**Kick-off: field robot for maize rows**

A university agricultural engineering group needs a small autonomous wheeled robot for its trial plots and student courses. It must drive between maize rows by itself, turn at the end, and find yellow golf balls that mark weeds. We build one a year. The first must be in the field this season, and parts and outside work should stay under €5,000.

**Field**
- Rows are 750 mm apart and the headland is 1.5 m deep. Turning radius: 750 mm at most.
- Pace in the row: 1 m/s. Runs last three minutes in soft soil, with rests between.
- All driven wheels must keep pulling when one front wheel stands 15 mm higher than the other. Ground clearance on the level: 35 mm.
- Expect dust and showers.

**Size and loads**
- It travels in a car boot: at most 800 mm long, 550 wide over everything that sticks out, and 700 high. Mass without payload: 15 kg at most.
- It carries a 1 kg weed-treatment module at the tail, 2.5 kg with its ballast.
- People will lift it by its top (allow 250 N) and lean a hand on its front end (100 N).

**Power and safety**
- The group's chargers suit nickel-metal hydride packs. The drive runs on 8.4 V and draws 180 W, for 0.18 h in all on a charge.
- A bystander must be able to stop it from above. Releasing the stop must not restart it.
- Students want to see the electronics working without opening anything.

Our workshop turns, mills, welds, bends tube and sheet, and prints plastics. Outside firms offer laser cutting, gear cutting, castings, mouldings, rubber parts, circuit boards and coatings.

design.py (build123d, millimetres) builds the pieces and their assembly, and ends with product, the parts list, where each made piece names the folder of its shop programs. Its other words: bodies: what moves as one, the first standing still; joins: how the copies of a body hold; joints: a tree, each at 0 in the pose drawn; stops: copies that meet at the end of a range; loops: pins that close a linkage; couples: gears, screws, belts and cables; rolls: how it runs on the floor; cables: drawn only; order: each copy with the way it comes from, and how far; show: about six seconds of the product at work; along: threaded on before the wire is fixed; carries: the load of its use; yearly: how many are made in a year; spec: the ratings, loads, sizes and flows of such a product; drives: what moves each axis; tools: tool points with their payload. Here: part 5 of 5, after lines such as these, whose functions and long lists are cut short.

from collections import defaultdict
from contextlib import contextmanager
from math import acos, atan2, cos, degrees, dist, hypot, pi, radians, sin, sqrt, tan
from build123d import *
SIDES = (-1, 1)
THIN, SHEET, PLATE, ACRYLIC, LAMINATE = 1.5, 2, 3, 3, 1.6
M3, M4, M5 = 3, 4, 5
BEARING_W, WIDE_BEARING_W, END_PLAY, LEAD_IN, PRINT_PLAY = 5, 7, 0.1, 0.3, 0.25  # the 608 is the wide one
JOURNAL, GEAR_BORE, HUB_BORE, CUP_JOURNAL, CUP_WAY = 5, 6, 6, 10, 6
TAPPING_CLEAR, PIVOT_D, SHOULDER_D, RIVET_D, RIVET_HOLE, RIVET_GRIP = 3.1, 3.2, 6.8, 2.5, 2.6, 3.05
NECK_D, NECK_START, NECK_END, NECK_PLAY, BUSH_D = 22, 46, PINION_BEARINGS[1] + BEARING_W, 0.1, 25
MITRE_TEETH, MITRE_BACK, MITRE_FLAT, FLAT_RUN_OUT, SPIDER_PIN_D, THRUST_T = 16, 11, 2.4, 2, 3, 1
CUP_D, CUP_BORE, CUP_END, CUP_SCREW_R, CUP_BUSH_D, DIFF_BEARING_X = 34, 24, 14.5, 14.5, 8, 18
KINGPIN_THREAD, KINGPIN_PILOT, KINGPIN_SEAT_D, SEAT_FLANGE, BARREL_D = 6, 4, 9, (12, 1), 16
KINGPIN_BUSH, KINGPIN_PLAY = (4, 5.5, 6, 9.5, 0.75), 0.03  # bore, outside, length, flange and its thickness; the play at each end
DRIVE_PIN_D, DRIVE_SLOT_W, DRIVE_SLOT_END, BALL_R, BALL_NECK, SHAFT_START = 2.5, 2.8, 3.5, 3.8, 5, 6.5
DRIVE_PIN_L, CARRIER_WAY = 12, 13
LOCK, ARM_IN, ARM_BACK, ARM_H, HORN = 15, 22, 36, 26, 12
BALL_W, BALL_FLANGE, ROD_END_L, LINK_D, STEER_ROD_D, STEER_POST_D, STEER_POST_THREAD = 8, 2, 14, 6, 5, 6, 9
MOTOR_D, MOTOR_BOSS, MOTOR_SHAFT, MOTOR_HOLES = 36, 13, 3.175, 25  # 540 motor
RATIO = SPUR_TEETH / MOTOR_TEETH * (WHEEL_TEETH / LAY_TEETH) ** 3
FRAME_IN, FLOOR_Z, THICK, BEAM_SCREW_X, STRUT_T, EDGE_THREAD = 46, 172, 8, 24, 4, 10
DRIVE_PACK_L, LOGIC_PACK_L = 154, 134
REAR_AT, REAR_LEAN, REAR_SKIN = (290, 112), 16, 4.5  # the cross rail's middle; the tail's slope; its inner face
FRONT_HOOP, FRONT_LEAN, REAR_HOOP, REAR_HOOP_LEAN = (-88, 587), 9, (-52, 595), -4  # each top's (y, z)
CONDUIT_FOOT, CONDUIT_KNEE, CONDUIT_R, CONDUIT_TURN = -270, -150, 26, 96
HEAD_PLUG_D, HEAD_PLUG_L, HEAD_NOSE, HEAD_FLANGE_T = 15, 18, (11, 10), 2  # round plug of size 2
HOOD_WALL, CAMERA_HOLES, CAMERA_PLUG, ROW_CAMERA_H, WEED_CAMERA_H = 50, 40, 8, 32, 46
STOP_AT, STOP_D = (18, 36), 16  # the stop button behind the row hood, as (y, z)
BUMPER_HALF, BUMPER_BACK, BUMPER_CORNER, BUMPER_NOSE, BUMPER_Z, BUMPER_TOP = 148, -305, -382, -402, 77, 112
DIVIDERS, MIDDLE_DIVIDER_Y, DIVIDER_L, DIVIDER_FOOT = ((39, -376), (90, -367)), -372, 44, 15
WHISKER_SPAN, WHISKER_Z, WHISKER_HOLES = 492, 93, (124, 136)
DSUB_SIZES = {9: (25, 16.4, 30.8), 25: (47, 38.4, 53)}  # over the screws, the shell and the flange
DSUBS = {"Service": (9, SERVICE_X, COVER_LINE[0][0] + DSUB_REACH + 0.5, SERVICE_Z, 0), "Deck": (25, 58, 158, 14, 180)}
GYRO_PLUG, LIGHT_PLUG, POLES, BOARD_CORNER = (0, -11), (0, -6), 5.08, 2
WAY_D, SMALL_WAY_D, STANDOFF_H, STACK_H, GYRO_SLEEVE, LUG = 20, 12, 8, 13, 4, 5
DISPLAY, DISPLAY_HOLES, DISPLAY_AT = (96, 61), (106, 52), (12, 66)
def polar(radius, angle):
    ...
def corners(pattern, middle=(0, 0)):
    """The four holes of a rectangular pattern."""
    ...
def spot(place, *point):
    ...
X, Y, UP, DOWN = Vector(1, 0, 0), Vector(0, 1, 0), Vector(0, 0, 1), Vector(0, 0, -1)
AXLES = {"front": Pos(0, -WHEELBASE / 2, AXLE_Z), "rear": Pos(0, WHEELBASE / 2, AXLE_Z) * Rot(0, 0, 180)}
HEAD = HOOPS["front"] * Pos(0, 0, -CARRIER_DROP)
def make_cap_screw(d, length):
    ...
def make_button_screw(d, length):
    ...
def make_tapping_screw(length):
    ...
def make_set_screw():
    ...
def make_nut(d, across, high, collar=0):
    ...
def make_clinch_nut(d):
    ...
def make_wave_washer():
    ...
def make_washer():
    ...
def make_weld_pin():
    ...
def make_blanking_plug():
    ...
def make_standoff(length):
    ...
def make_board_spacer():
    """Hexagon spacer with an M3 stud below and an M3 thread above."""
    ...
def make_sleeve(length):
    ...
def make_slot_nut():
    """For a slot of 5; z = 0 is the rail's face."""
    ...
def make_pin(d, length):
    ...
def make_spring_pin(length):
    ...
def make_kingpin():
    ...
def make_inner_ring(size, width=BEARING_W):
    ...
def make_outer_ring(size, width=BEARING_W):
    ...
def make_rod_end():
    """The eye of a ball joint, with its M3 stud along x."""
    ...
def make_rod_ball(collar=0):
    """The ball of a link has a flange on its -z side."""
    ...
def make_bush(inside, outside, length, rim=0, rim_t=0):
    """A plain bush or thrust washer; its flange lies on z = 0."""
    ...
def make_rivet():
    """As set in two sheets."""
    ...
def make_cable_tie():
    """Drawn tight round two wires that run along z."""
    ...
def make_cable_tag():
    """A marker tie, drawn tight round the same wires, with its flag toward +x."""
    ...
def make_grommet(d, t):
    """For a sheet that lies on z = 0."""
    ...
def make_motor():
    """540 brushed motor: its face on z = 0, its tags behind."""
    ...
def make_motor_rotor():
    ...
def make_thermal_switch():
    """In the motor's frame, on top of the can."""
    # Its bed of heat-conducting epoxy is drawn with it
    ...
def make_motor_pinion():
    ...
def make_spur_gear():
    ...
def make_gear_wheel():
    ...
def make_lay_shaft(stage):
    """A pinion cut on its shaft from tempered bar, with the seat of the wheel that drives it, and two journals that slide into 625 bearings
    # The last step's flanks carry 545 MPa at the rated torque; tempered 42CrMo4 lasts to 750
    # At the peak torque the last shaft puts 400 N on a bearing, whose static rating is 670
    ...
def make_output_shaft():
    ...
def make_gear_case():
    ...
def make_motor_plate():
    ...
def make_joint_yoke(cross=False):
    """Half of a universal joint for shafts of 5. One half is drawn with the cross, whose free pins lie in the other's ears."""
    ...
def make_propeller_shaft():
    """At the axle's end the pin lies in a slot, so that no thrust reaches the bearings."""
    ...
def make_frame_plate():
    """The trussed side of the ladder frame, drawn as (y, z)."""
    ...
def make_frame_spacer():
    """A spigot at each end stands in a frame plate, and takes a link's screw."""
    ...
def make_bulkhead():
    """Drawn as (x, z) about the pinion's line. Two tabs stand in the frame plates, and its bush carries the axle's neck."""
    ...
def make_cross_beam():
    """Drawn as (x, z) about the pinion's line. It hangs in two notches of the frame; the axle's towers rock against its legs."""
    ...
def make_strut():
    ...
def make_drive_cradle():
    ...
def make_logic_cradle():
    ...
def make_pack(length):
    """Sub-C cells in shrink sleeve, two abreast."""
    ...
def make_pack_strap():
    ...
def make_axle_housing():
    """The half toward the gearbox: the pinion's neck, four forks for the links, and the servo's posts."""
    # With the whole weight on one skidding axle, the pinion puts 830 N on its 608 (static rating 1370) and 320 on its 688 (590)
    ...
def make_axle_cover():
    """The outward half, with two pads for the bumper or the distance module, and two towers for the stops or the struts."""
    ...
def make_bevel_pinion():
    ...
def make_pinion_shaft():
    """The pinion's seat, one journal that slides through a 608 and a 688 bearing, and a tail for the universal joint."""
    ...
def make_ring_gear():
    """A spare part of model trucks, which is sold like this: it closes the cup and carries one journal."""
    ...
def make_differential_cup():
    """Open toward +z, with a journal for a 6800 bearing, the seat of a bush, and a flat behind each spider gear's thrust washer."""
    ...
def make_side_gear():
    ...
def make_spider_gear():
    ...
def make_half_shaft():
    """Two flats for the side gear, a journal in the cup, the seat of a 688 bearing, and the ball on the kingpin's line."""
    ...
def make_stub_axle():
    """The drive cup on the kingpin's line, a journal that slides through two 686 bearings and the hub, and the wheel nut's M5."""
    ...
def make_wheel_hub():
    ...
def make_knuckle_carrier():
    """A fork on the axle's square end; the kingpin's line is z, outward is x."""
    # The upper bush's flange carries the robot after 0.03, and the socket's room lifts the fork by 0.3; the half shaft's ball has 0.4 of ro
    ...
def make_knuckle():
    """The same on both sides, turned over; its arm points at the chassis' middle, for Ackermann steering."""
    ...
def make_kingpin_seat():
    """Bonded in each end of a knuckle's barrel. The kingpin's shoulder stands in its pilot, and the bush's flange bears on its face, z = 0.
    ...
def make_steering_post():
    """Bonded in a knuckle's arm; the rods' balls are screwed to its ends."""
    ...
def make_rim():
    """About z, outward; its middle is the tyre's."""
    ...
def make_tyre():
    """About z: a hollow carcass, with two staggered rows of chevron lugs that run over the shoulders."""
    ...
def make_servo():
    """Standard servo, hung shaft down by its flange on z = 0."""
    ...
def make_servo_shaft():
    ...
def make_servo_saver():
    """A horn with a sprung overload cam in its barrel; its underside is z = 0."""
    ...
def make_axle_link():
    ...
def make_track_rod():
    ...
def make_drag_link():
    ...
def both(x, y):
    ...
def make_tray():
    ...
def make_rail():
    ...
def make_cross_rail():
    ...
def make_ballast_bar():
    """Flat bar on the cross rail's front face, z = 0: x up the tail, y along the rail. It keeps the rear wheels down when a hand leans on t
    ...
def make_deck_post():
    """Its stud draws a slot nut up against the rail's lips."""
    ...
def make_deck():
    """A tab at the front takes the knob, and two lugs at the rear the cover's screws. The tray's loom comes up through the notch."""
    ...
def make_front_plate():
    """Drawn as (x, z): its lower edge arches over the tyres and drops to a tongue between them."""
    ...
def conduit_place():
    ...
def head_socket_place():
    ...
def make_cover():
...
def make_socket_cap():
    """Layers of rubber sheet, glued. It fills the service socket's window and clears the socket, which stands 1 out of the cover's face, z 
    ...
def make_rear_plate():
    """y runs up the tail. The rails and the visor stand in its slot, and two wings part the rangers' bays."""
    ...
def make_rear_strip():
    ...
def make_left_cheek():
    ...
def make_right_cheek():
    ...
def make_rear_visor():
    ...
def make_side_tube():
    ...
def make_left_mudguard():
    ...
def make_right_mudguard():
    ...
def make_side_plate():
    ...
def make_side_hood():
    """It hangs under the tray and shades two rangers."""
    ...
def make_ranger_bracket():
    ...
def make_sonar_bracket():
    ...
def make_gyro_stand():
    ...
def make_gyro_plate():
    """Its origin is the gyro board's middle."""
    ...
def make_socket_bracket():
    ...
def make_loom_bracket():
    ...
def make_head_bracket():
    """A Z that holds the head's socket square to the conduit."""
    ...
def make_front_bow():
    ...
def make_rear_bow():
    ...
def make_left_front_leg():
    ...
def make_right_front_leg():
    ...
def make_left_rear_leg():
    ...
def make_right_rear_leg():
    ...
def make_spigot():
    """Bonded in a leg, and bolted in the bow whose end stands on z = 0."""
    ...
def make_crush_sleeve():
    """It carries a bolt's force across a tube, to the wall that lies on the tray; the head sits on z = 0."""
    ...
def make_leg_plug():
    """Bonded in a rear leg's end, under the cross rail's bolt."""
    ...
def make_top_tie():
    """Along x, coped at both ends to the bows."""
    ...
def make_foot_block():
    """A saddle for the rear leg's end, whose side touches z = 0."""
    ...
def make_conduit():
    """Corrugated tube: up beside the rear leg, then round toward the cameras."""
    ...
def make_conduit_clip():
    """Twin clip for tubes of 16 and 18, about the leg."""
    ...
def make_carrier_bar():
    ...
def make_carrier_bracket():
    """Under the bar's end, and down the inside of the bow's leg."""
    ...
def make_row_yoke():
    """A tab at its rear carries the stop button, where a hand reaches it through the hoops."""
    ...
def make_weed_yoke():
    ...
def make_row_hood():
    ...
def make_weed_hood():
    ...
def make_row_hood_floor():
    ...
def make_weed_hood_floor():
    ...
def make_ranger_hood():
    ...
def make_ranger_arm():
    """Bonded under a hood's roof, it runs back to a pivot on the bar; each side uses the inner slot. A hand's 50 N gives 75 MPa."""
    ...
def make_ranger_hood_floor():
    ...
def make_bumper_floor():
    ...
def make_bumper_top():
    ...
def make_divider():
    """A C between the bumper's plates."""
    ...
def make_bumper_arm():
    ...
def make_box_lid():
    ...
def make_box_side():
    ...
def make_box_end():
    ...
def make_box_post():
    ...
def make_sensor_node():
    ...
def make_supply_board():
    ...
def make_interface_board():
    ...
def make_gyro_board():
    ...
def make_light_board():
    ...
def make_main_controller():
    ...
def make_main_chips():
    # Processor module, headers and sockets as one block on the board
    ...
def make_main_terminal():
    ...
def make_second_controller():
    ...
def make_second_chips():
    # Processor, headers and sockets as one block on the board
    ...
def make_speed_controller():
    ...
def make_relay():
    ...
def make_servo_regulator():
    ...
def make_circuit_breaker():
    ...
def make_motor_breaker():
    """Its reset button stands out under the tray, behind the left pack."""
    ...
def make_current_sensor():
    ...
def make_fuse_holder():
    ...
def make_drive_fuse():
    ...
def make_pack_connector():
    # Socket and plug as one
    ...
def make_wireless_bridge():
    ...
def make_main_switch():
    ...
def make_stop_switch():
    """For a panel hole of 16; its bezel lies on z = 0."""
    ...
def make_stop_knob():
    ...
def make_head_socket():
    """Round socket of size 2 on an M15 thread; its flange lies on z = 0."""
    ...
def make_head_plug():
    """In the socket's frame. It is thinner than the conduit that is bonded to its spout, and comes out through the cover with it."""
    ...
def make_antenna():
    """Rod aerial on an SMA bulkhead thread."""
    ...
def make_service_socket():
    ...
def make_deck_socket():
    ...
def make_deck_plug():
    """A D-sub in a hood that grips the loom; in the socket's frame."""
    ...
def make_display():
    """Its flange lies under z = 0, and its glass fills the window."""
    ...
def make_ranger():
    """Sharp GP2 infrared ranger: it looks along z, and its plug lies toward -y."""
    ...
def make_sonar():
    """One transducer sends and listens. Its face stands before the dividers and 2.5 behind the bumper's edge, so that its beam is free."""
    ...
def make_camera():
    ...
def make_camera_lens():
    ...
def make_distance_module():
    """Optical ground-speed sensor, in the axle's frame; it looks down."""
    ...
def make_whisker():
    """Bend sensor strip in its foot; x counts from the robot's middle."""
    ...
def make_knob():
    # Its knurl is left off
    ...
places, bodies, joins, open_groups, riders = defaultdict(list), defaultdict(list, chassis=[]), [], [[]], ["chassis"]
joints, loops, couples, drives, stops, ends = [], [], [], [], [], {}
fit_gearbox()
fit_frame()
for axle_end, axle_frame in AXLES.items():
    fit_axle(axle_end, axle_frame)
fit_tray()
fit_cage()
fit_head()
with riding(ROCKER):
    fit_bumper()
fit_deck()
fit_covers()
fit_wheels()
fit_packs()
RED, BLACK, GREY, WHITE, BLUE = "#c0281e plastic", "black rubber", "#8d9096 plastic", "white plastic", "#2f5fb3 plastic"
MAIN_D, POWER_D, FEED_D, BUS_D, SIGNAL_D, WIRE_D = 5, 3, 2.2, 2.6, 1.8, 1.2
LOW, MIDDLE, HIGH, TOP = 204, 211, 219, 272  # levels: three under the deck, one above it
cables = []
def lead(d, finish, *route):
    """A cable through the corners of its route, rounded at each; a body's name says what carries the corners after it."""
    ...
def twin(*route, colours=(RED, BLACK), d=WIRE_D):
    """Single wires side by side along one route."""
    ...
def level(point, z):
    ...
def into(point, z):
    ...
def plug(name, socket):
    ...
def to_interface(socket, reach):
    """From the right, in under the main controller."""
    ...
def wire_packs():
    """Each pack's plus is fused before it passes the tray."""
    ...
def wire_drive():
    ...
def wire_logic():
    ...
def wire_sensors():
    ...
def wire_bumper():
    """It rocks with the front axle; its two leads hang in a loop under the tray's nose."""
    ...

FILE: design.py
def wire_head():
    """Leads hang in loops behind the hoods, so that these can be aimed, and run down the conduit to its plug."""
    def conduit(seat):
        u, v = (0, 0) if seat is None else polar(4.2, 45 * seat + 22)
        bend = lambda angle, r, on=0: spot(conduit_place() * Pos(-CONDUIT_R, v, CONDUIT_KNEE) * Rot(0, -angle, 0), r, 0, on)
        facets = [bend(CONDUIT_TURN * k / 6, (CONDUIT_R + u) / cos(radians(CONDUIT_TURN / 6))) for k in (5, 3, 1)]
        return bend(CONDUIT_TURN, CONDUIT_R + u, 14), *facets, spot(conduit_place(), u, v, CONDUIT_FOOT)

    def pins(seat):
        return [spot(head_socket_place(), *((0, 0) if seat is None else polar(4, 45 * seat + 22)), -16 - out) for out in (0, 14)]

    def to_node(d, colour, seat, socket, *route):
        lead(d, colour, *route, *conduit(seat))
        lead(d, colour, *pins(seat), (92, 10, TOP + seat), (60, 30, TOP + 8 + seat), *into(plug("head node", socket), TOP + 8 + seat))

    back = lambda frame, x, y, reach: (spot(frame, x, y, 0), spot(frame, x, y, -reach))
    head = lambda *points: [spot(HEAD, *p) for p in points]
    twin("row camera", *back(ends["row camera"], 0, -CAMERA_PLUG, 34), "chassis",
         *head((-24, 16, 68), (-25, 20, 16), (-46, 24, 34), (-62, 30, 20), (-50, 46, -26)), *conduit(None), colours=6 * [WHITE], d=1)
    lead(BUS_D, WHITE, *pins(None), (96, -100, TOP), (88, -140, TOP + 8), *into(spot(ends["main"], 33, 41, 9), TOP + 8))
    to_node(BUS_D, BLACK, 0, "camera", "weed camera", *back(ends["weed camera"], 0, -CAMERA_PLUG, 56), "chassis", *head((-12, 56, -34)))
    to_node(SIGNAL_D, BLACK, 1, "range 3", "weed camera", *back(ends["light"] * Pos(0, 0, -LAMINATE), *LIGHT_PLUG, 66), "chassis", *head((-20, 62, -50)))
    for s, hand in zip(SIDES, ("right", "left")):
        body = f"{hand} ranger hood"
        for k, colour, d in ((0, RED, WIRE_D), (1, BLACK, 1.5)):
            start = [spot(ends[body], 4 * k - 2, -10, z) for z in (1, -14)]
            coil = [spot(ends[f"{hand} tie"], x, s * y + 1.6 * k - 0.9, z) for x, y, z in ((0, 0, 18), (0, 0, -18), (13, 2, -18), (13, 4, -5), (-8, 4, -5))]
            loop = head((s * 50 + 2 * k, -8, -98), (s * 46 + 2 * k, 44, -86), (2 * k, 62, -26))
            to_node(d, colour, 3 + s + k, f"range {(s + 3) // 2}", body, *start, "chassis", *coil, *loop)
        tags = [spot(ends["stop"], s * 3.25, 0, -29 - out) for out in (0, 8 + s)]
        lead(WIRE_D, BLUE, *tags, *head((20 + s, -18, 18 + s), (20 + s, 30, 16 + s), (2, 46 + s, -4)), *conduit(6.5 + s / 2))
        entry = [p + Y * s for p in to_interface("stop", 24)]
        lead(WIRE_D, BLUE, *pins(6.5 + s / 2), (96, -96 + s, TOP), (40, -118 + s, TOP), (entry[0].X, -118 + s, TOP), level(entry[0], TOP - 14), *entry)


wire_packs()
wire_drive()
wire_logic()
wire_sensors()
wire_bumper()
wire_head()


# ---------------------------------------------------------------- Assembly

def copies(piece, shape):
    return [place * shape for place in places[piece]]


if __name__ == "__main__":
    assembly = Compound(children=[
        places["Gear case"][0] * make_gear_case(),  # Gear case-1
        *copies("Bearing 625 inner", make_inner_ring("625")),  # Bearing 625 inner
        *copies("Bearing 625 outer", make_outer_ring("625")),  # Bearing 625 outer
        places["Output shaft"][0] * make_output_shaft(),  # Output shaft-1
        *copies("Gear wheel", make_gear_wheel()),  # Gear wheel
        *copies("Spring pin 2x10", make_spring_pin(10)),  # Spring pin 2x10
        places["Third lay shaft"][0] * make_lay_shaft(2),  # Third lay shaft-1
        places["Second lay shaft"][0] * make_lay_shaft(1),  # Second lay shaft-1
        places["First lay shaft"][0] * make_lay_shaft(0),  # First lay shaft-1
        places["Spur gear"][0] * make_spur_gear(),  # Spur gear-1
        places["Motor plate"][0] * make_motor_plate(),  # Motor plate-1
        *copies("Dowel pin 4x12", make_pin(4, 12)),  # Dowel pin 4x12
        *copies("Tapping screw 2.9x16", make_tapping_screw(16)),  # Tapping screw 2.9x16
        *copies("Motor", make_motor()),  # Motor
        *copies("Motor rotor", make_motor_rotor()),  # Motor rotor
        *copies("Thermal switch", make_thermal_switch()),  # Thermal switch
        *copies("Motor pinion", make_motor_pinion()),  # Motor pinion
        *copies("Set screw M3x3", make_set_screw()),  # Set screw M3x3
        *copies("Cap screw M3x10", make_cap_screw(3, 10)),  # Cap screw M3x10
        *copies("Blanking plug", make_blanking_plug()),  # Blanking plug
        *copies("Propeller shaft", make_propeller_shaft()),  # Propeller shaft
        *copies("Universal joint", make_joint_yoke(cross=True)),  # Universal joint
        *copies("Universal joint yoke", make_joint_yoke()),  # Universal joint yoke
        *copies("Spring pin 2x12", make_spring_pin(12)),  # Spring pin 2x12
        *copies("Frame plate", make_frame_plate()),  # Frame plate
        places["Drive cradle"][0] * make_drive_cradle(),  # Drive cradle-1
        *copies("Frame spacer", make_frame_spacer()),  # Frame spacer
        *copies("Bulkhead", make_bulkhead()),  # Bulkhead
        *copies("Neck bush", make_bush(NECK_D, BUSH_D, THICK)),  # Neck bush
        *copies("Button screw M4x12", make_button_screw(4, 12)),  # Button screw M4x12
        places["Logic cradle"][0] * make_logic_cradle(),  # Logic cradle-1
        *copies("Axle housing", make_axle_housing()),  # Axle housing
        *copies("Dowel pin 3x12", make_pin(3, 12)),  # Dowel pin 3x12
        *copies("Bearing 608 inner", make_inner_ring("608", WIDE_BEARING_W)),  # Bearing 608 inner
        *copies("Bearing 608 outer", make_outer_ring("608", WIDE_BEARING_W)),  # Bearing 608 outer
        *copies("Bearing 688 inner", make_inner_ring("688")),  # Bearing 688 inner
        *copies("Bearing 688 outer", make_outer_ring("688")),  # Bearing 688 outer
        *copies("Pinion shaft", make_pinion_shaft()),  # Pinion shaft
        *copies("Bevel pinion", make_bevel_pinion()),  # Bevel pinion
        *copies("Differential cup", make_differential_cup()),  # Differential cup
        *copies("Cup bush", make_bush(CUP_WAY, CUP_BUSH_D, 12, 12, THRUST_T)),  # Cup bush
        *copies("Side gear", make_side_gear()),  # Side gear
        *copies("Thrust washer", make_bush(SPIDER_PIN_D + 0.1, 9, THRUST_T)),  # Thrust washer
        *copies("Spider gear", make_spider_gear()),  # Spider gear
        *copies("Dowel pin 3x32", make_pin(3, 32)),  # Dowel pin 3x32
        *copies("Ring gear", make_ring_gear()),  # Ring gear
        *copies("Cap screw M2.5x10", make_cap_screw(2.5, 10)),  # Cap screw M2.5x10
        *copies("Bearing 6800 inner", make_inner_ring("6800")),  # Bearing 6800 inner
        *copies("Bearing 6800 outer", make_outer_ring("6800")),  # Bearing 6800 outer
        *copies("Half shaft", make_half_shaft()),  # Half shaft
        *copies("Axle cover", make_axle_cover()),  # Axle cover
        *copies("Tapping screw 2.9x19", make_tapping_screw(19)),  # Tapping screw 2.9x19
        *copies("Knuckle carrier", make_knuckle_carrier()),  # Knuckle carrier
        *copies("Kingpin bush", make_bush(*KINGPIN_BUSH)),  # Kingpin bush
        *copies("Tapping screw 2.9x22", make_tapping_screw(22)),  # Tapping screw 2.9x22
        *copies("Dowel pin 2.5x12", make_pin(DRIVE_PIN_D, DRIVE_PIN_L)),  # Dowel pin 2.5x12
        *copies("Knuckle", make_knuckle()),  # Knuckle
        *copies("Steering post", make_steering_post()),  # Steering post
        *copies("Kingpin seat", make_kingpin_seat()),  # Kingpin seat
        *copies("Bearing 686 inner", make_inner_ring("686")),  # Bearing 686 inner
        *copies("Bearing 686 outer", make_outer_ring("686")),  # Bearing 686 outer
        *copies("Stub axle", make_stub_axle()),  # Stub axle
        *copies("Wheel hub", make_wheel_hub()),  # Wheel hub
        *copies("Kingpin", make_kingpin()),  # Kingpin
        *copies("Servo", make_servo()),  # Servo
        *copies("Servo shaft", make_servo_shaft()),  # Servo shaft
        *copies("Servo saver", make_servo_saver()),  # Servo saver
        *copies("Button screw M3x10", make_button_screw(3, 10)),  # Button screw M3x10
        *copies("Tapping screw 2.9x9.5", make_tapping_screw(9.5)),  # Tapping screw 2.9x9.5
        *copies("Drag link", make_drag_link()),  # Drag link
        *copies("Rod end", make_rod_end()),  # Rod end
        *copies("Rod ball", make_rod_ball()),  # Rod ball
        *copies("Lock nut M3", make_nut(M3, 5.5, 2.4, 1.6)),  # Lock nut M3
        *copies("Cap screw M3x16", make_cap_screw(3, 16)),  # Cap screw M3x16
        *copies("Track rod", make_track_rod()),  # Track rod
        *copies("Axle link", make_axle_link()),  # Axle link
        *copies("Link end", make_rod_end()),  # Link end
        *copies("Link ball", make_rod_ball(BALL_FLANGE)),  # Link ball
        *copies("Cap screw M3x20", make_cap_screw(3, 20)),  # Cap screw M3x20
        *copies("Cap screw M3x25", make_cap_screw(3, 25)),  # Cap screw M3x25
        *copies("Cross beam", make_cross_beam()),  # Cross beam
        places["Bumper arm"][0] * make_bumper_arm(),  # Bumper arm-1
        *copies("Tapping screw 2.9x13", make_tapping_screw(13)),  # Tapping screw 2.9x13
        *copies("Strut", make_strut()),  # Strut
        *copies("Cap screw M3x12", make_cap_screw(3, 12)),  # Cap screw M3x12
        places["Distance module"][0] * make_distance_module(),  # Distance module-1
        places["Tray"][0] * make_tray(),  # Tray-1
        *copies("Clinch nut M4", make_clinch_nut(M4)),  # Clinch nut M4
        *copies("Standoff M3x8", make_standoff(8)),  # Standoff M3x8
        *copies("Clinch nut M3", make_clinch_nut(M3)),  # Clinch nut M3
        *copies("Grommet 20x1.5", make_grommet(20, 1.5)),  # Grommet 20x1.5
        places["Drive fuse"][0] * make_drive_fuse(),  # Drive fuse-1
        *copies("Button screw M3x6", make_button_screw(3, 6)),  # Button screw M3x6
        *copies("Fuse holder", make_fuse_holder()),  # Fuse holder
        *copies("Pack connector", make_pack_connector()),  # Pack connector
        *copies("Rail", make_rail()),  # Rail
        *copies("Slot nut M4", make_slot_nut()),  # Slot nut M4
        *copies("Button screw M4x6", make_button_screw(4, 6)),  # Button screw M4x6
        *copies("Side hood", make_side_hood()),  # Side hood
        *copies("Ranger bracket", make_ranger_bracket()),  # Ranger bracket
        *copies("Ranger", make_ranger()),  # Ranger
        *copies("Button screw M4x8", make_button_screw(4, 8)),  # Button screw M4x8
        *copies("Button screw M4x10", make_button_screw(4, 10)),  # Button screw M4x10
        *copies("Supply board", make_supply_board()),  # Supply board
        *copies("Sensor node", make_sensor_node()),  # Sensor node
        places["Speed controller"][0] * make_speed_controller(),  # Speed controller-1
        *copies("Relay", make_relay()),  # Relay
        places["Servo regulator"][0] * make_servo_regulator(),  # Servo regulator-1
        places["Circuit breaker"][0] * make_circuit_breaker(),  # Circuit breaker-1
        places["Motor breaker"][0] * make_motor_breaker(),  # Motor breaker-1
        *copies("Current sensor", make_current_sensor()),  # Current sensor
        places["Main switch"][0] * make_main_switch(),  # Main switch-1
        places["Switch nut"][0] * make_nut(6, 8, 2),  # Switch nut-1
        places["Right cheek"][0] * make_right_cheek(),  # Right cheek-1
        places["Right mudguard"][0] * make_right_mudguard(),  # Right mudguard-1
        *copies("Side tube", make_side_tube()),  # Side tube
        *copies("Crush sleeve", make_crush_sleeve()),  # Crush sleeve

        *copies("Button screw M4x25", make_button_screw(4, 25)),  # Button screw M4x25
        places["Left cheek"][0] * make_left_cheek(),  # Left cheek-1
        places["Left mudguard"][0] * make_left_mudguard(),  # Left mudguard-1
        places["Rear visor"][0] * make_rear_visor(),  # Rear visor-1
        *copies("Deck post", make_deck_post()),  # Deck post
        places["Rear plate"][0] * make_rear_plate(),  # Rear plate-1
        *copies("Button screw M3x4", make_button_screw(3, 4)),  # Button screw M3x4
        *copies("Nut M3", make_nut(M3, 5.5, 2.4)),  # Nut M3
        places["Front bow"][0] * make_front_bow(),  # Front bow-1
        places["Top tie"][0] * make_top_tie(),  # Top tie-1
        places["Rear bow"][0] * make_rear_bow(),  # Rear bow-1
        places["Right front leg"][0] * make_right_front_leg(),  # Right front leg-1
        *copies("Spigot", make_spigot()),  # Spigot
        *copies("Carrier bracket", make_carrier_bracket()),  # Carrier bracket
        *copies("Nut M4", make_nut(M4, 7, 3.2)),  # Nut M4
        places["Left front leg"][0] * make_left_front_leg(),  # Left front leg-1
        places["Right rear leg"][0] * make_right_rear_leg(),  # Right rear leg-1
        *copies("Leg plug", make_leg_plug()),  # Leg plug
        *copies("Lock nut M4", make_nut(M4, 7, 3.2, 1.8)),  # Lock nut M4
        places["Left rear leg"][0] * make_left_rear_leg(),  # Left rear leg-1
        places["Conduit clip"][0] * make_conduit_clip(),  # Conduit clip-1
        *copies("Button screw M4x20", make_button_screw(4, 20)),  # Button screw M4x20
        *copies("Side plate", make_side_plate()),  # Side plate
        places["Cross rail"][0] * make_cross_rail(),  # Cross rail-1
        places["Ballast bar"][0] * make_ballast_bar(),  # Ballast bar-1
        *copies("Foot block", make_foot_block()),  # Foot block
        *copies("Button screw M5x35", make_button_screw(5, 35)),  # Button screw M5x35
        places["Carrier bar"][0] * make_carrier_bar(),  # Carrier bar-1
        places["Row yoke"][0] * make_row_yoke(),  # Row yoke-1
        places["Weed yoke"][0] * make_weed_yoke(),  # Weed yoke-1
        places["Stop switch"][0] * make_stop_switch(),  # Stop switch-1
        places["Stop knob"][0] * make_stop_knob(),  # Stop knob-1
        places["Stop nut"][0] * make_nut(STOP_D, 19, 3),  # Stop nut-1
        *copies("Ranger hood floor", make_ranger_hood_floor()),  # Ranger hood floor
        *copies("Ranger hood", make_ranger_hood()),  # Ranger hood
        *copies("Ranger arm", make_ranger_arm()),  # Ranger arm
        *copies("Rivet", make_rivet()),  # Rivet
        *copies("Cable tie", make_cable_tie()),  # Cable tie
        places["Cable tag"][0] * make_cable_tag(),  # Cable tag-1
        *copies("Wave washer M3", make_wave_washer()),  # Wave washer M3
        *copies("Button screw M3x8", make_button_screw(3, 8)),  # Button screw M3x8
        places["Weed hood floor"][0] * make_weed_hood_floor(),  # Weed hood floor-1
        *copies("Grommet 12x1.5", make_grommet(12, 1.5)),  # Grommet 12x1.5
        *copies("Standoff M3x18", make_standoff(18)),  # Standoff M3x18
        *copies("Camera", make_camera()),  # Camera
        *copies("Camera lens", make_camera_lens()),  # Camera lens
        places["Light board"][0] * make_light_board(),  # Light board-1
        places["Weed hood"][0] * make_weed_hood(),  # Weed hood-1
        places["Row hood floor"][0] * make_row_hood_floor(),  # Row hood floor-1
        places["Row hood"][0] * make_row_hood(),  # Row hood-1
        places["Bumper floor"][0] * make_bumper_floor(),  # Bumper floor-1
        places["Sonar bracket"][0] * make_sonar_bracket(),  # Sonar bracket-1
        places["Sonar"][0] * make_sonar(),  # Sonar-1
        *copies("Divider", make_divider()),  # Divider
        *copies("Whisker", make_whisker()),  # Whisker
        places["Bumper top"][0] * make_bumper_top(),  # Bumper top-1
        *copies("Box post", make_box_post()),  # Box post
        places["Box lid"][0] * make_box_lid(),  # Box lid-1
        *copies("Box side", make_box_side()),  # Box side
        *copies("Box end", make_box_end()),  # Box end
        places["Deck"][0] * make_deck(),  # Deck-1
        places["Grommet 12x2"][0] * make_grommet(12, 2),  # Grommet 12x2-1
        places["Antenna"][0] * make_antenna(),  # Antenna-1
        places["Antenna nut"][0] * make_nut(6.35, 8, 2),  # Antenna nut-1
        places["Head bracket"][0] * make_head_bracket(),  # Head bracket-1
        places["Head socket"][0] * make_head_socket(),  # Head socket-1
        places["Head socket nut"][0] * make_nut(HEAD_PLUG_D, 17, 2.5),  # Head socket nut-1
        places["Interface board"][0] * make_interface_board(),  # Interface board-1
        *copies("Board spacer", make_board_spacer()),  # Board spacer
        places["Main controller"][0] * make_main_controller(),  # Main controller-1
        places["Main chips"][0] * make_main_chips(),  # Main chips-1
        places["Main terminal"][0] * make_main_terminal(),  # Main terminal-1
        places["Second controller"][0] * make_second_controller(),  # Second controller-1
        places["Second chips"][0] * make_second_chips(),  # Second chips-1
        places["Wireless bridge"][0] * make_wireless_bridge(),  # Wireless bridge-1
        places["Gyro stand"][0] * make_gyro_stand(),  # Gyro stand-1
        places["Gyro plate"][0] * make_gyro_plate(),  # Gyro plate-1
        *copies("Sleeve", make_sleeve(GYRO_SLEEVE)),  # Sleeve
        places["Gyro board"][0] * make_gyro_board(),  # Gyro board-1
        *copies("Button screw M3x12", make_button_screw(3, 12)),  # Button screw M3x12
        places["Socket bracket"][0] * make_socket_bracket(),  # Socket bracket-1
        places["Service socket"][0] * make_service_socket(),  # Service socket-1
        places["Loom bracket"][0] * make_loom_bracket(),  # Loom bracket-1
        places["Deck socket"][0] * make_deck_socket(),  # Deck socket-1
        places["Deck plug"][0] * make_deck_plug(),  # Deck plug-1
        places["Cover"][0] * make_cover(),  # Cover-1
        places["Roof strip"][0] * make_roof_strip(),  # Roof strip-1
        places["Roof tab"][0] * make_roof_tab(),  # Roof tab-1
        places["Roof ledge"][0] * make_roof_ledge(),  # Roof ledge-1
        places["Conduit collar"][0] * make_conduit_collar(),  # Conduit collar-1
        *copies("Cover seal", make_cover_seal()),  # Cover seal
        places["Front plate"][0] * make_front_plate(),  # Front plate-1
        *copies("Weld pin", make_weld_pin()),  # Weld pin
        places["Knob"][0] * make_knob(),  # Knob-1
        places["Socket cap"][0] * make_socket_cap(),  # Socket cap-1
        places["Head plug"][0] * make_head_plug(),  # Head plug-1
        places["Conduit"][0] * make_conduit(),  # Conduit-1
        places["Rear panel"][0] * make_rear_panel(),  # Rear panel-1
        *copies("Hatch seal", make_hatch_seal()),  # Hatch seal
        places["Display gasket"][0] * make_display_gasket(),  # Display gasket-1
        places["Display"][0] * make_display(),  # Display-1
        places["Rear strip"][0] * make_rear_strip(),  # Rear strip-1
        *copies("Rim", make_rim()),  # Rim
        *copies("Tyre", make_tyre()),  # Tyre
        *copies("Washer M5", make_washer()),  # Washer M5
        *copies("Lock nut M5", make_nut(M5, 8, 4.7, 1.5)),  # Lock nut M5
        places["Drive pack"][0] * make_pack(DRIVE_PACK_L),  # Drive pack-1
        *copies("Pack strap", make_pack_strap()),  # Pack strap
        places["Logic pack"][0] * make_pack(LOGIC_PACK_L),  # Logic pack-1
    ])


def made(material, finish, *names):
    return {name: {"folder": name.lower().replace(" ", "_"), "material": material, "finish": finish} for name in names}


STANDARDS = {"Cap screw": "ISO4762", "Button screw": "ISO7380", "Tapping screw": "TAPPING", "Set screw": "ISO4026", "Nut": "ISO4032", "Lock nut": "ISO10511",
             "Dowel pin": "ISO2338", "Clinch nut": "CLINCH", "Standoff": "STANDOFF", "Wave washer": "DIN137", "Washer": "ISO7089"}


def standard(piece):
    """A standard part, from its name; None for any other piece."""
    kind, _, size = piece.rpartition(" ")
    if piece.startswith("Bearing"):
        return {"bought": kind.upper() + "-2RS"}  # rubber-sealed, since the gear cases have no shaft seals
    if kind in STANDARDS:
        return {"bought": f"{STANDARDS[kind]} {size}", **({"finish": "stainless steel"} if kind in ("Button screw", "Nut", "Lock nut") else {})}


def thread(d, start, end, male=False):
    return {"male": male, "d": d, "pitch": {3: 0.5, 4: 0.7, 6: 0.75, 6.35: 0.706, 15: 1, 16: 1}[d], "from": list(start), "to": list(end)}


def unit(name, material, finish, grams, *threads):
    return {"bought": name, "material": material, "finish": finish, "grams": grams, **({"threads": list(threads)} if threads else {})}


MOTOR, SERVO = "brushed DC motor 540, 8.4 V, 17000 rpm, 0.2 N m at stall", "steering servo 40 x 20 x 38, 6 V, 2.4 N m and 4.2 A at stall, metal gears"
BALL_JOINT, CAMERA = "ball joint rod end M3, ball 7 x 8", "colour tracking camera module 5 V 0.2 A, RS-232"
LINK_JOINT, STOP = "ball joint rod end M3, flanged ball 7 x 10", "emergency stop button 16, latching, one breaking contact 3 A, mushroom 29"
CARDAN = "universal joint 12 x 32, bores 5"
MAIN_BOARD, SECOND_BOARD = "C167 controller board 5 V 0.4 A, CAN and Ethernet", "16-bit sensor controller board 5 V 0.2 A, CAN"
BOUGHT = {
    "Motor": unit(MOTOR, "steel", "zinc steel", 110, *(thread(M3, (x, 0, 0), (x, 0, 5)) for x, _ in both(MOTOR_HOLES / 2, 0))),
    "Motor rotor": unit(MOTOR, "steel", "steel", 55),
    "Servo": unit(SERVO, "ABS", "black plastic", 52),
    "Servo shaft": unit(SERVO, "brass", "brass", 4, thread(M3, (0, 0, -14), (0, 0, -7.5))),
    "Servo saver": unit("servo saver horn 12, splined, sprung, yields at 1.8 N m", "aluminium", "black paint", 9, thread(M3, (0, HORN, 0), (0, HORN, 4))),
    "Rod end": unit(BALL_JOINT, "PA6", "black plastic", 1.2, thread(M3, (ROD_END_L, 0, 0), (ROD_END_L + 8, 0, 0), male=True)),
    "Rod ball": unit(BALL_JOINT, "stainless steel", "stainless steel", 1.1),
    "Link end": unit(LINK_JOINT, "PA6", "black plastic", 1.2, thread(M3, (ROD_END_L, 0, 0), (ROD_END_L + 8, 0, 0), male=True)),
    "Link ball": unit(LINK_JOINT, "stainless steel", "stainless steel", 2),
    "Neck bush": unit("oiled sintered bronze bush 22 x 25 x 8", "bronze", "bronze", 6),
    "Cup bush": unit("oiled sintered bronze bush 6 x 8 x 12, flange 12 x 1", "bronze", "bronze", 2.2),
    "Thrust washer": unit("hardened thrust washer 3 x 9 x 1", "steel", "steel", 0.4),
    "Kingpin bush": unit("dry-running polymer bush 4 x 5.5 x 6, flange 9.5 x 0.75", "PA6", "#55585c plastic", 0.2),
    "Rivet": {"bought": f"RIVET {RIVET_D}x{RIVET_GRIP}", "finish": "aluminium"},
    "Universal joint": unit(CARDAN, "steel", "blackened steel", 11),
    "Universal joint yoke": unit(CARDAN, "steel", "blackened steel", 10),
    "Bevel pinion": unit("bevel pinion module 1.25, 15 teeth, bore 6 with pin hole, hardened", "steel", "blackened steel", 10),
    "Ring gear": unit("model truck differential ring gear module 1.25, 40 teeth, with journal 10, hardened", "steel", "blackened steel", 66),
    "Side gear": unit("mitre gear module 1, 16 teeth, bore 6 with two flats, hardened", "steel", "steel", 4),
    "Spider gear": unit("mitre gear module 1, 16 teeth, bore 3, hardened", "steel", "steel", 4),
    "Kingpin": unit("shoulder screw 4 x 12 M3, grade 12.9", "steel", "blackened steel", 2.3, thread(M3, (0, 0, 0), (0, 0, -KINGPIN_THREAD), male=True)),
    "Dowel pin 2.5x12": unit("hardened dowel pin ISO 8734 2.5 x 12", "steel", "steel", 0.5),
    "Dowel pin 3x32": unit("hardened dowel pin ISO 8734 3 x 32", "steel", "steel", 1.8),
    "Blanking plug": unit("rubber blanking plug for a hole of 6.5", "rubber", "black rubber", 0.3),
    "Weld pin": unit("weld pin ISO 13918 UT 3 x 16", "stainless steel", "stainless steel", 1),
    "Spring pin 2x10": unit("spring pin ISO 8752 2 x 10", "spring steel", "blackened steel", 0.2),
    "Spring pin 2x12": unit("spring pin ISO 8752 2 x 12", "spring steel", "blackened steel", 0.2),
    "Tyre": unit("monster truck chevron tyre 162 x 105", "rubber NR", "#2b2825 rubber", 350),
    "Drive pack": unit("NiMH battery pack 8.4 V 4.2 Ah, 7 sub-C cells", "PVC", "#24356e plastic", 470),
    "Logic pack": unit("NiMH battery pack 7.2 V 4.2 Ah, 6 sub-C cells", "PVC", "#24356e plastic", 405),
    "Pack strap": unit("hook-and-loop strap 16 wide", "fabric", "black plastic", 3),
    "Slot nut M4": unit("T-slot nut M4 for slot 5", "steel", "zinc steel", 2, thread(M4, (0, 0, -0.4), (0, 0, -4.8))),
    "Board spacer": unit("hexagon spacer M3 x 13, male and female", "brass", "brass", 2, thread(M3, (0, 0, 0), (0, 0, -6), male=True),
                         thread(M3, (0, 0, STACK_H), (0, 0, STACK_H - 7))),
    "Sleeve": unit("spacer sleeve 6 x 3.2 x 4", "PA6", "white plastic", 0.1),
    **{f"Grommet {d}x{t}": unit(f"rubber grommet for a hole of {d} in sheet of {t}", "rubber", "black rubber", d / 25)
       for d, t in ((WAY_D, THIN), (SMALL_WAY_D, THIN), (SMALL_WAY_D, SHEET))},
    "Knob": unit("knurled thumb screw M4 x 10", "stainless steel", "stainless steel", 5, thread(M4, (0, 0, 0), (0, 0, -10), male=True)),
    "Conduit": unit("corrugated conduit 18", "PA6", "black plastic", 13) | {"flexible": True},
    "Conduit clip": unit("twin tube clip 16 and 18", "PA6", "black plastic", 1),
    "Cable tie": unit("cable tie 2.5 wide", "PA6", "white plastic", 0.2),
    "Cable tag": unit("marker cable tie 4.8 wide, with a flag of 24 x 22", "PA6", "#e4e0d2 plastic", 0.6),
    "Cover seal": unit("self-adhesive sealing strip 6 x 1.8", "rubber EPDM", "#d8dadc rubber", 6),
    "Hatch seal": unit("self-adhesive edge sealing profile for sheet of 3, lip 9", "rubber EPDM", "#d8dadc rubber", 4),
    "Speed controller": unit("speed controller for two brushed motors, 8.4 V 120 A peak, with brake", "aluminium", "black plastic", 75),
    "Relay": unit("change-over power relay 120 A, coil 9 V 0.15 A", "PA6", "black plastic", 55),
    "Circuit breaker": unit("self-resetting thermal circuit breaker 12 A", "PA6", "black plastic", 12),
    "Motor breaker": unit("push-to-reset thermal circuit breaker 25 A, with a signal contact that opens when it trips", "PA6", "black plastic", 25),
    "Thermal switch": unit("bimetal thermal switch, insulated, opens at 80 C, 2 A", "PBT", "white plastic", 1.5),
    "Current sensor": unit("isolated Hall current sensor 5 A, analogue output, supply 5 V 10 mA", "ABS", "#27408b plastic", 8),
    "Servo regulator": unit("switching regulator 6 V 10 A", "ABS", "#27408b plastic", 26),
    "Drive fuse": unit("maxi blade fuse holder 120 A with its fuse of 60 A", "PA6", "black plastic", 32),
    "Fuse holder": unit("blade fuse holder with its fuse: 5 A for the logic, 1 A for the relays' coils", "PA6", "black plastic", 14),
    "Pack connector": unit("keyed battery connector 120 A, panel socket with plug", "PA6", "#d9b21f plastic", 15),
    "Stop switch": unit(STOP, "PA6", "#d9b21f plastic", 12, thread(STOP_D, (0, 0, 0), (0, 0, -10), male=True)),
    "Stop knob": unit(STOP, "PA6", "#c0281e plastic", 5),
    "Stop nut": unit("panel nut M16 x 1", "brass", "chrome", 2, thread(STOP_D, (0, 0, 0), (0, 0, 3))),
    "Head socket": unit("keyed round panel socket, 19 poles, 5 A", "brass", "chrome", 12, thread(HEAD_PLUG_D, (0, 0, 0), (0, 0, -11), male=True)),
    "Head socket nut": unit("panel nut M15 x 1", "brass", "chrome", 1.5, thread(HEAD_PLUG_D, (0, 0, 0), (0, 0, 2.5))),
    "Head plug": unit("keyed round break-away plug, 19 poles, 5 A", "PA6", "#3d74c4 plastic", 14),
    "Main switch": unit("two-pole toggle switch 6 A, with bush M6 x 0.75", "PA6", "black plastic", 5, thread(6, (0, 0, -THIN), (0, 0, 5), male=True)),
    "Switch nut": unit("panel nut M6 x 0.75", "brass", "chrome", 0.5, thread(6, (0, 0, 0), (0, 0, 2))),
    "Main controller": unit(MAIN_BOARD, "FR4", "#1f7a3d plastic", 35),
    "Main chips": unit(MAIN_BOARD, "PA6", "black plastic", 45),
    "Main terminal": unit(MAIN_BOARD, "PA6", "#2f86e0 plastic", 5),
    "Second controller": unit(SECOND_BOARD, "FR4", "#1f7a3d plastic", 38),
    "Second chips": unit(SECOND_BOARD, "PA6", "black plastic", 45),
    "Wireless bridge": unit("wireless LAN bridge 5 V 0.6 A", "ABS", "#55585c plastic", 70),
    "Antenna": unit("rod antenna 2.4 GHz on SMA bulkhead", "ABS", "black plastic", 15, thread(6.35, (0, 0, 0), (0, 0, -8), male=True)),
    "Antenna nut": unit("SMA nut 1/4-36", "brass", "brass", 0.5, thread(6.35, (0, 0, 0), (0, 0, 2))),
    **{f"{name} socket": unit(f"D-sub {poles} socket, 5 A", "PBT", "#3d74c4 plastic", 3 + poles / 3,
                              *(thread(M3, (x, 0, 0), (x, 0, -4)) for x, _ in both(DSUB_SIZES[poles][0] / 2, 0))) for name, (poles, *_) in DSUBS.items()},
    "Deck plug": unit("D-sub 25 plug with hood, 5 A", "ABS", "#8d9096 plastic", 24),
    "Display": unit("touch display 240 x 128, 5 V 0.2 A, RS-232", "ABS", "black plastic", 95,
                    *(thread(M3, (x, y, 0), (x, y, -4)) for x, y in corners(DISPLAY_HOLES))),
    "Camera": unit(CAMERA, "FR4", "#1d5c46 plastic", 12),
    "Camera lens": unit(CAMERA, "ABS", "black plastic", 7),
    "Ranger": unit("infrared distance sensor Sharp GP2, 5 V 35 mA", "ABS", "black plastic", 5),
    "Sonar": unit("ultrasonic distance sensor with one transducer, 5 V 15 mA, trigger and echo", "ABS", "black plastic", 6),
    "Distance module": unit("optical ground distance sensor 5 V 0.1 A", "ABS", "black plastic", 70),
    "Whisker": unit("bend sensor strip 10 to 20 kohm, with foot", "PET", "black plastic", 2),
}
pieces = {
    **made("PA12", "black plastic", "Gear case", "Axle housing", "Axle cover", "Knuckle carrier", "Knuckle"),
    **made("alloy steel 42CrMo4", "blackened steel", "Output shaft", "Propeller shaft", "Pinion shaft", "Half shaft", "Stub axle"),
    **made("alloy steel 42CrMo4", "steel", "Gear wheel", "Third lay shaft", "Second lay shaft", "First lay shaft"),
    **made("acetal (POM)", "white plastic", "Spur gear"),
    **made("aluminium 6061-T6", "aluminium", "Motor plate", "Frame plate", "Frame spacer", "Bulkhead", "Cross beam", "Differential cup", "Wheel hub", "Strut",
           "Axle link", "Steering post", "Crush sleeve", "Top tie", "Spigot", "Leg plug", "Foot block", "Carrier bar", "Box post"),
    **made("brass C360", "brass", "Motor pinion", "Kingpin seat", "Deck post"),
    **made("aluminium 5052-H32", "aluminium", "Drive cradle", "Logic cradle", "Tray", "Side hood", "Right cheek", "Right mudguard", "Left cheek", "Left mudguard", "Rear visor",
           "Carrier bracket", "Row yoke", "Weed yoke", "Ranger hood floor", "Ranger hood", "Ranger arm", "Weed hood floor", "Weed hood", "Row hood floor",
           "Row hood", "Bumper top", "Deck", "Gyro stand", "Socket bracket", "Loom bracket", "Head bracket", "Roof strip", "Roof ledge", "Roof tab"),
    **made("rubber EPDM", "black rubber", "Conduit collar", "Display gasket", "Socket cap"),
    **made("stainless steel 303", "stainless steel", "Drag link", "Track rod"),
    **made("aluminium 5052-H32", "black paint", "Bumper arm", "Ranger bracket", "Sonar bracket", "Bumper floor", "Divider"),
    **made("aluminium 6063-T6", "aluminium", "Rail", "Cross rail"),
    **made("FR4", "green plastic", "Supply board", "Sensor node"),
    **made("aluminium 6061-T4", "aluminium", "Side tube", "Front bow", "Rear bow", "Right front leg", "Left front leg", "Right rear leg", "Left rear leg"),
    **made("aluminium 5052-H32", "dark grey paint", "Rear plate"),
    **made("stainless steel 304", "stainless steel", "Side plate", "Front plate"),
    **made("FR4", "#a8772f plastic", "Light board", "Interface board", "Gyro board"),
    **made("acrylic", "clear", "Box lid", "Box side", "Box end", "Cover", "Rear panel"),
    **made("phenolic laminate", "#cdb85a plastic", "Gyro plate"),
    **made("aluminium 5052-H32", "white paint", "Rear strip"),
    **made("PA12", "#b9bcc0 plastic", "Rim"),
    **made("steel", "black paint", "Ballast bar"),
    **{name: BOUGHT.get(name) or standard(name) for name in places if name in BOUGHT or standard(name)},
}

WHEELS = [f"{end} {hand} wheel" for end in AXLES for hand in ("left", "right")]
STEER = 43  # of the servos, for a turning radius under 750
# Two motors drive this axis and one is named; the ratings are of both, after the gearbox's 12.8:1 and its losses
drives.append({"joint": "drive", "by": ["Motor-1", "Motor rotor-1"], "rated": 1.0, "peak": 4.0, "speed": round(17000 * 6 / RATIO)})
product = {
    "name": "Amaizeing field robot",
    "yearly": 1,
    "pieces": pieces,
    "bodies": dict(bodies),
    "joins": joins,
    "joints": joints,
    "stops": stops,
    "loops": loops,
    "couples": couples,
    "drives": drives,
    "rolls": {"along": [0, -1, 0], "wheels": [[wheel, next(name for name in bodies[wheel] if name.startswith("Tyre"))] for wheel in WHEELS],
              "driven_by": "rear left wheel"},
    "tools": [{"on": "Cross rail-1", "at": [0, *REAR_AT], "payload_kg": 1}],  # the weed module
    "carries": [{"on": ["Rail-1", "Rail-2"], "newtons": 25}],  # module and ballast
    "cables": cables,
    "order": open_groups[0],
    "show": [{"move": {"row camera tilt": -8, "weed camera tilt": -8, "left ranger aim": 6, "right ranger aim": -6}, "seconds": 0.6},
             {"move": {"drive": -540, "row camera tilt": 0, "weed camera tilt": 0, "left ranger aim": 0, "right ranger aim": 0}, "seconds": 1.2},
             {"move": {"drive": -900, "front steering": STEER, "rear steering": -STEER}, "seconds": 1.2},
             {"move": {"drive": -360, "front steering": -STEER, "rear steering": STEER}, "seconds": 1.6},
             {"move": {"drive": -900, "front steering": 0, "rear steering": 0}, "seconds": 1.4}],
    # Power and running time are those of both motors at the rated torque; the loads are a lift by the hoop and a hand on the bumper
    "spec": {"grams": 14000, "size": [WHISKER_SPAN, 705, 604], "volts": 8.4, "watts": 180, "run_hours": 0.18,
             "loads": [{"on": "Front bow-1", "newtons": 250, "way": [0, 0, 1], "at": [0, *FRONT_HOOP]},
                       {"on": "Bumper top-1", "newtons": 100, "way": [0, 0, -1], "at": [DIVIDERS[0][0], DIVIDERS[0][1], BUMPER_TOP]}]},
}
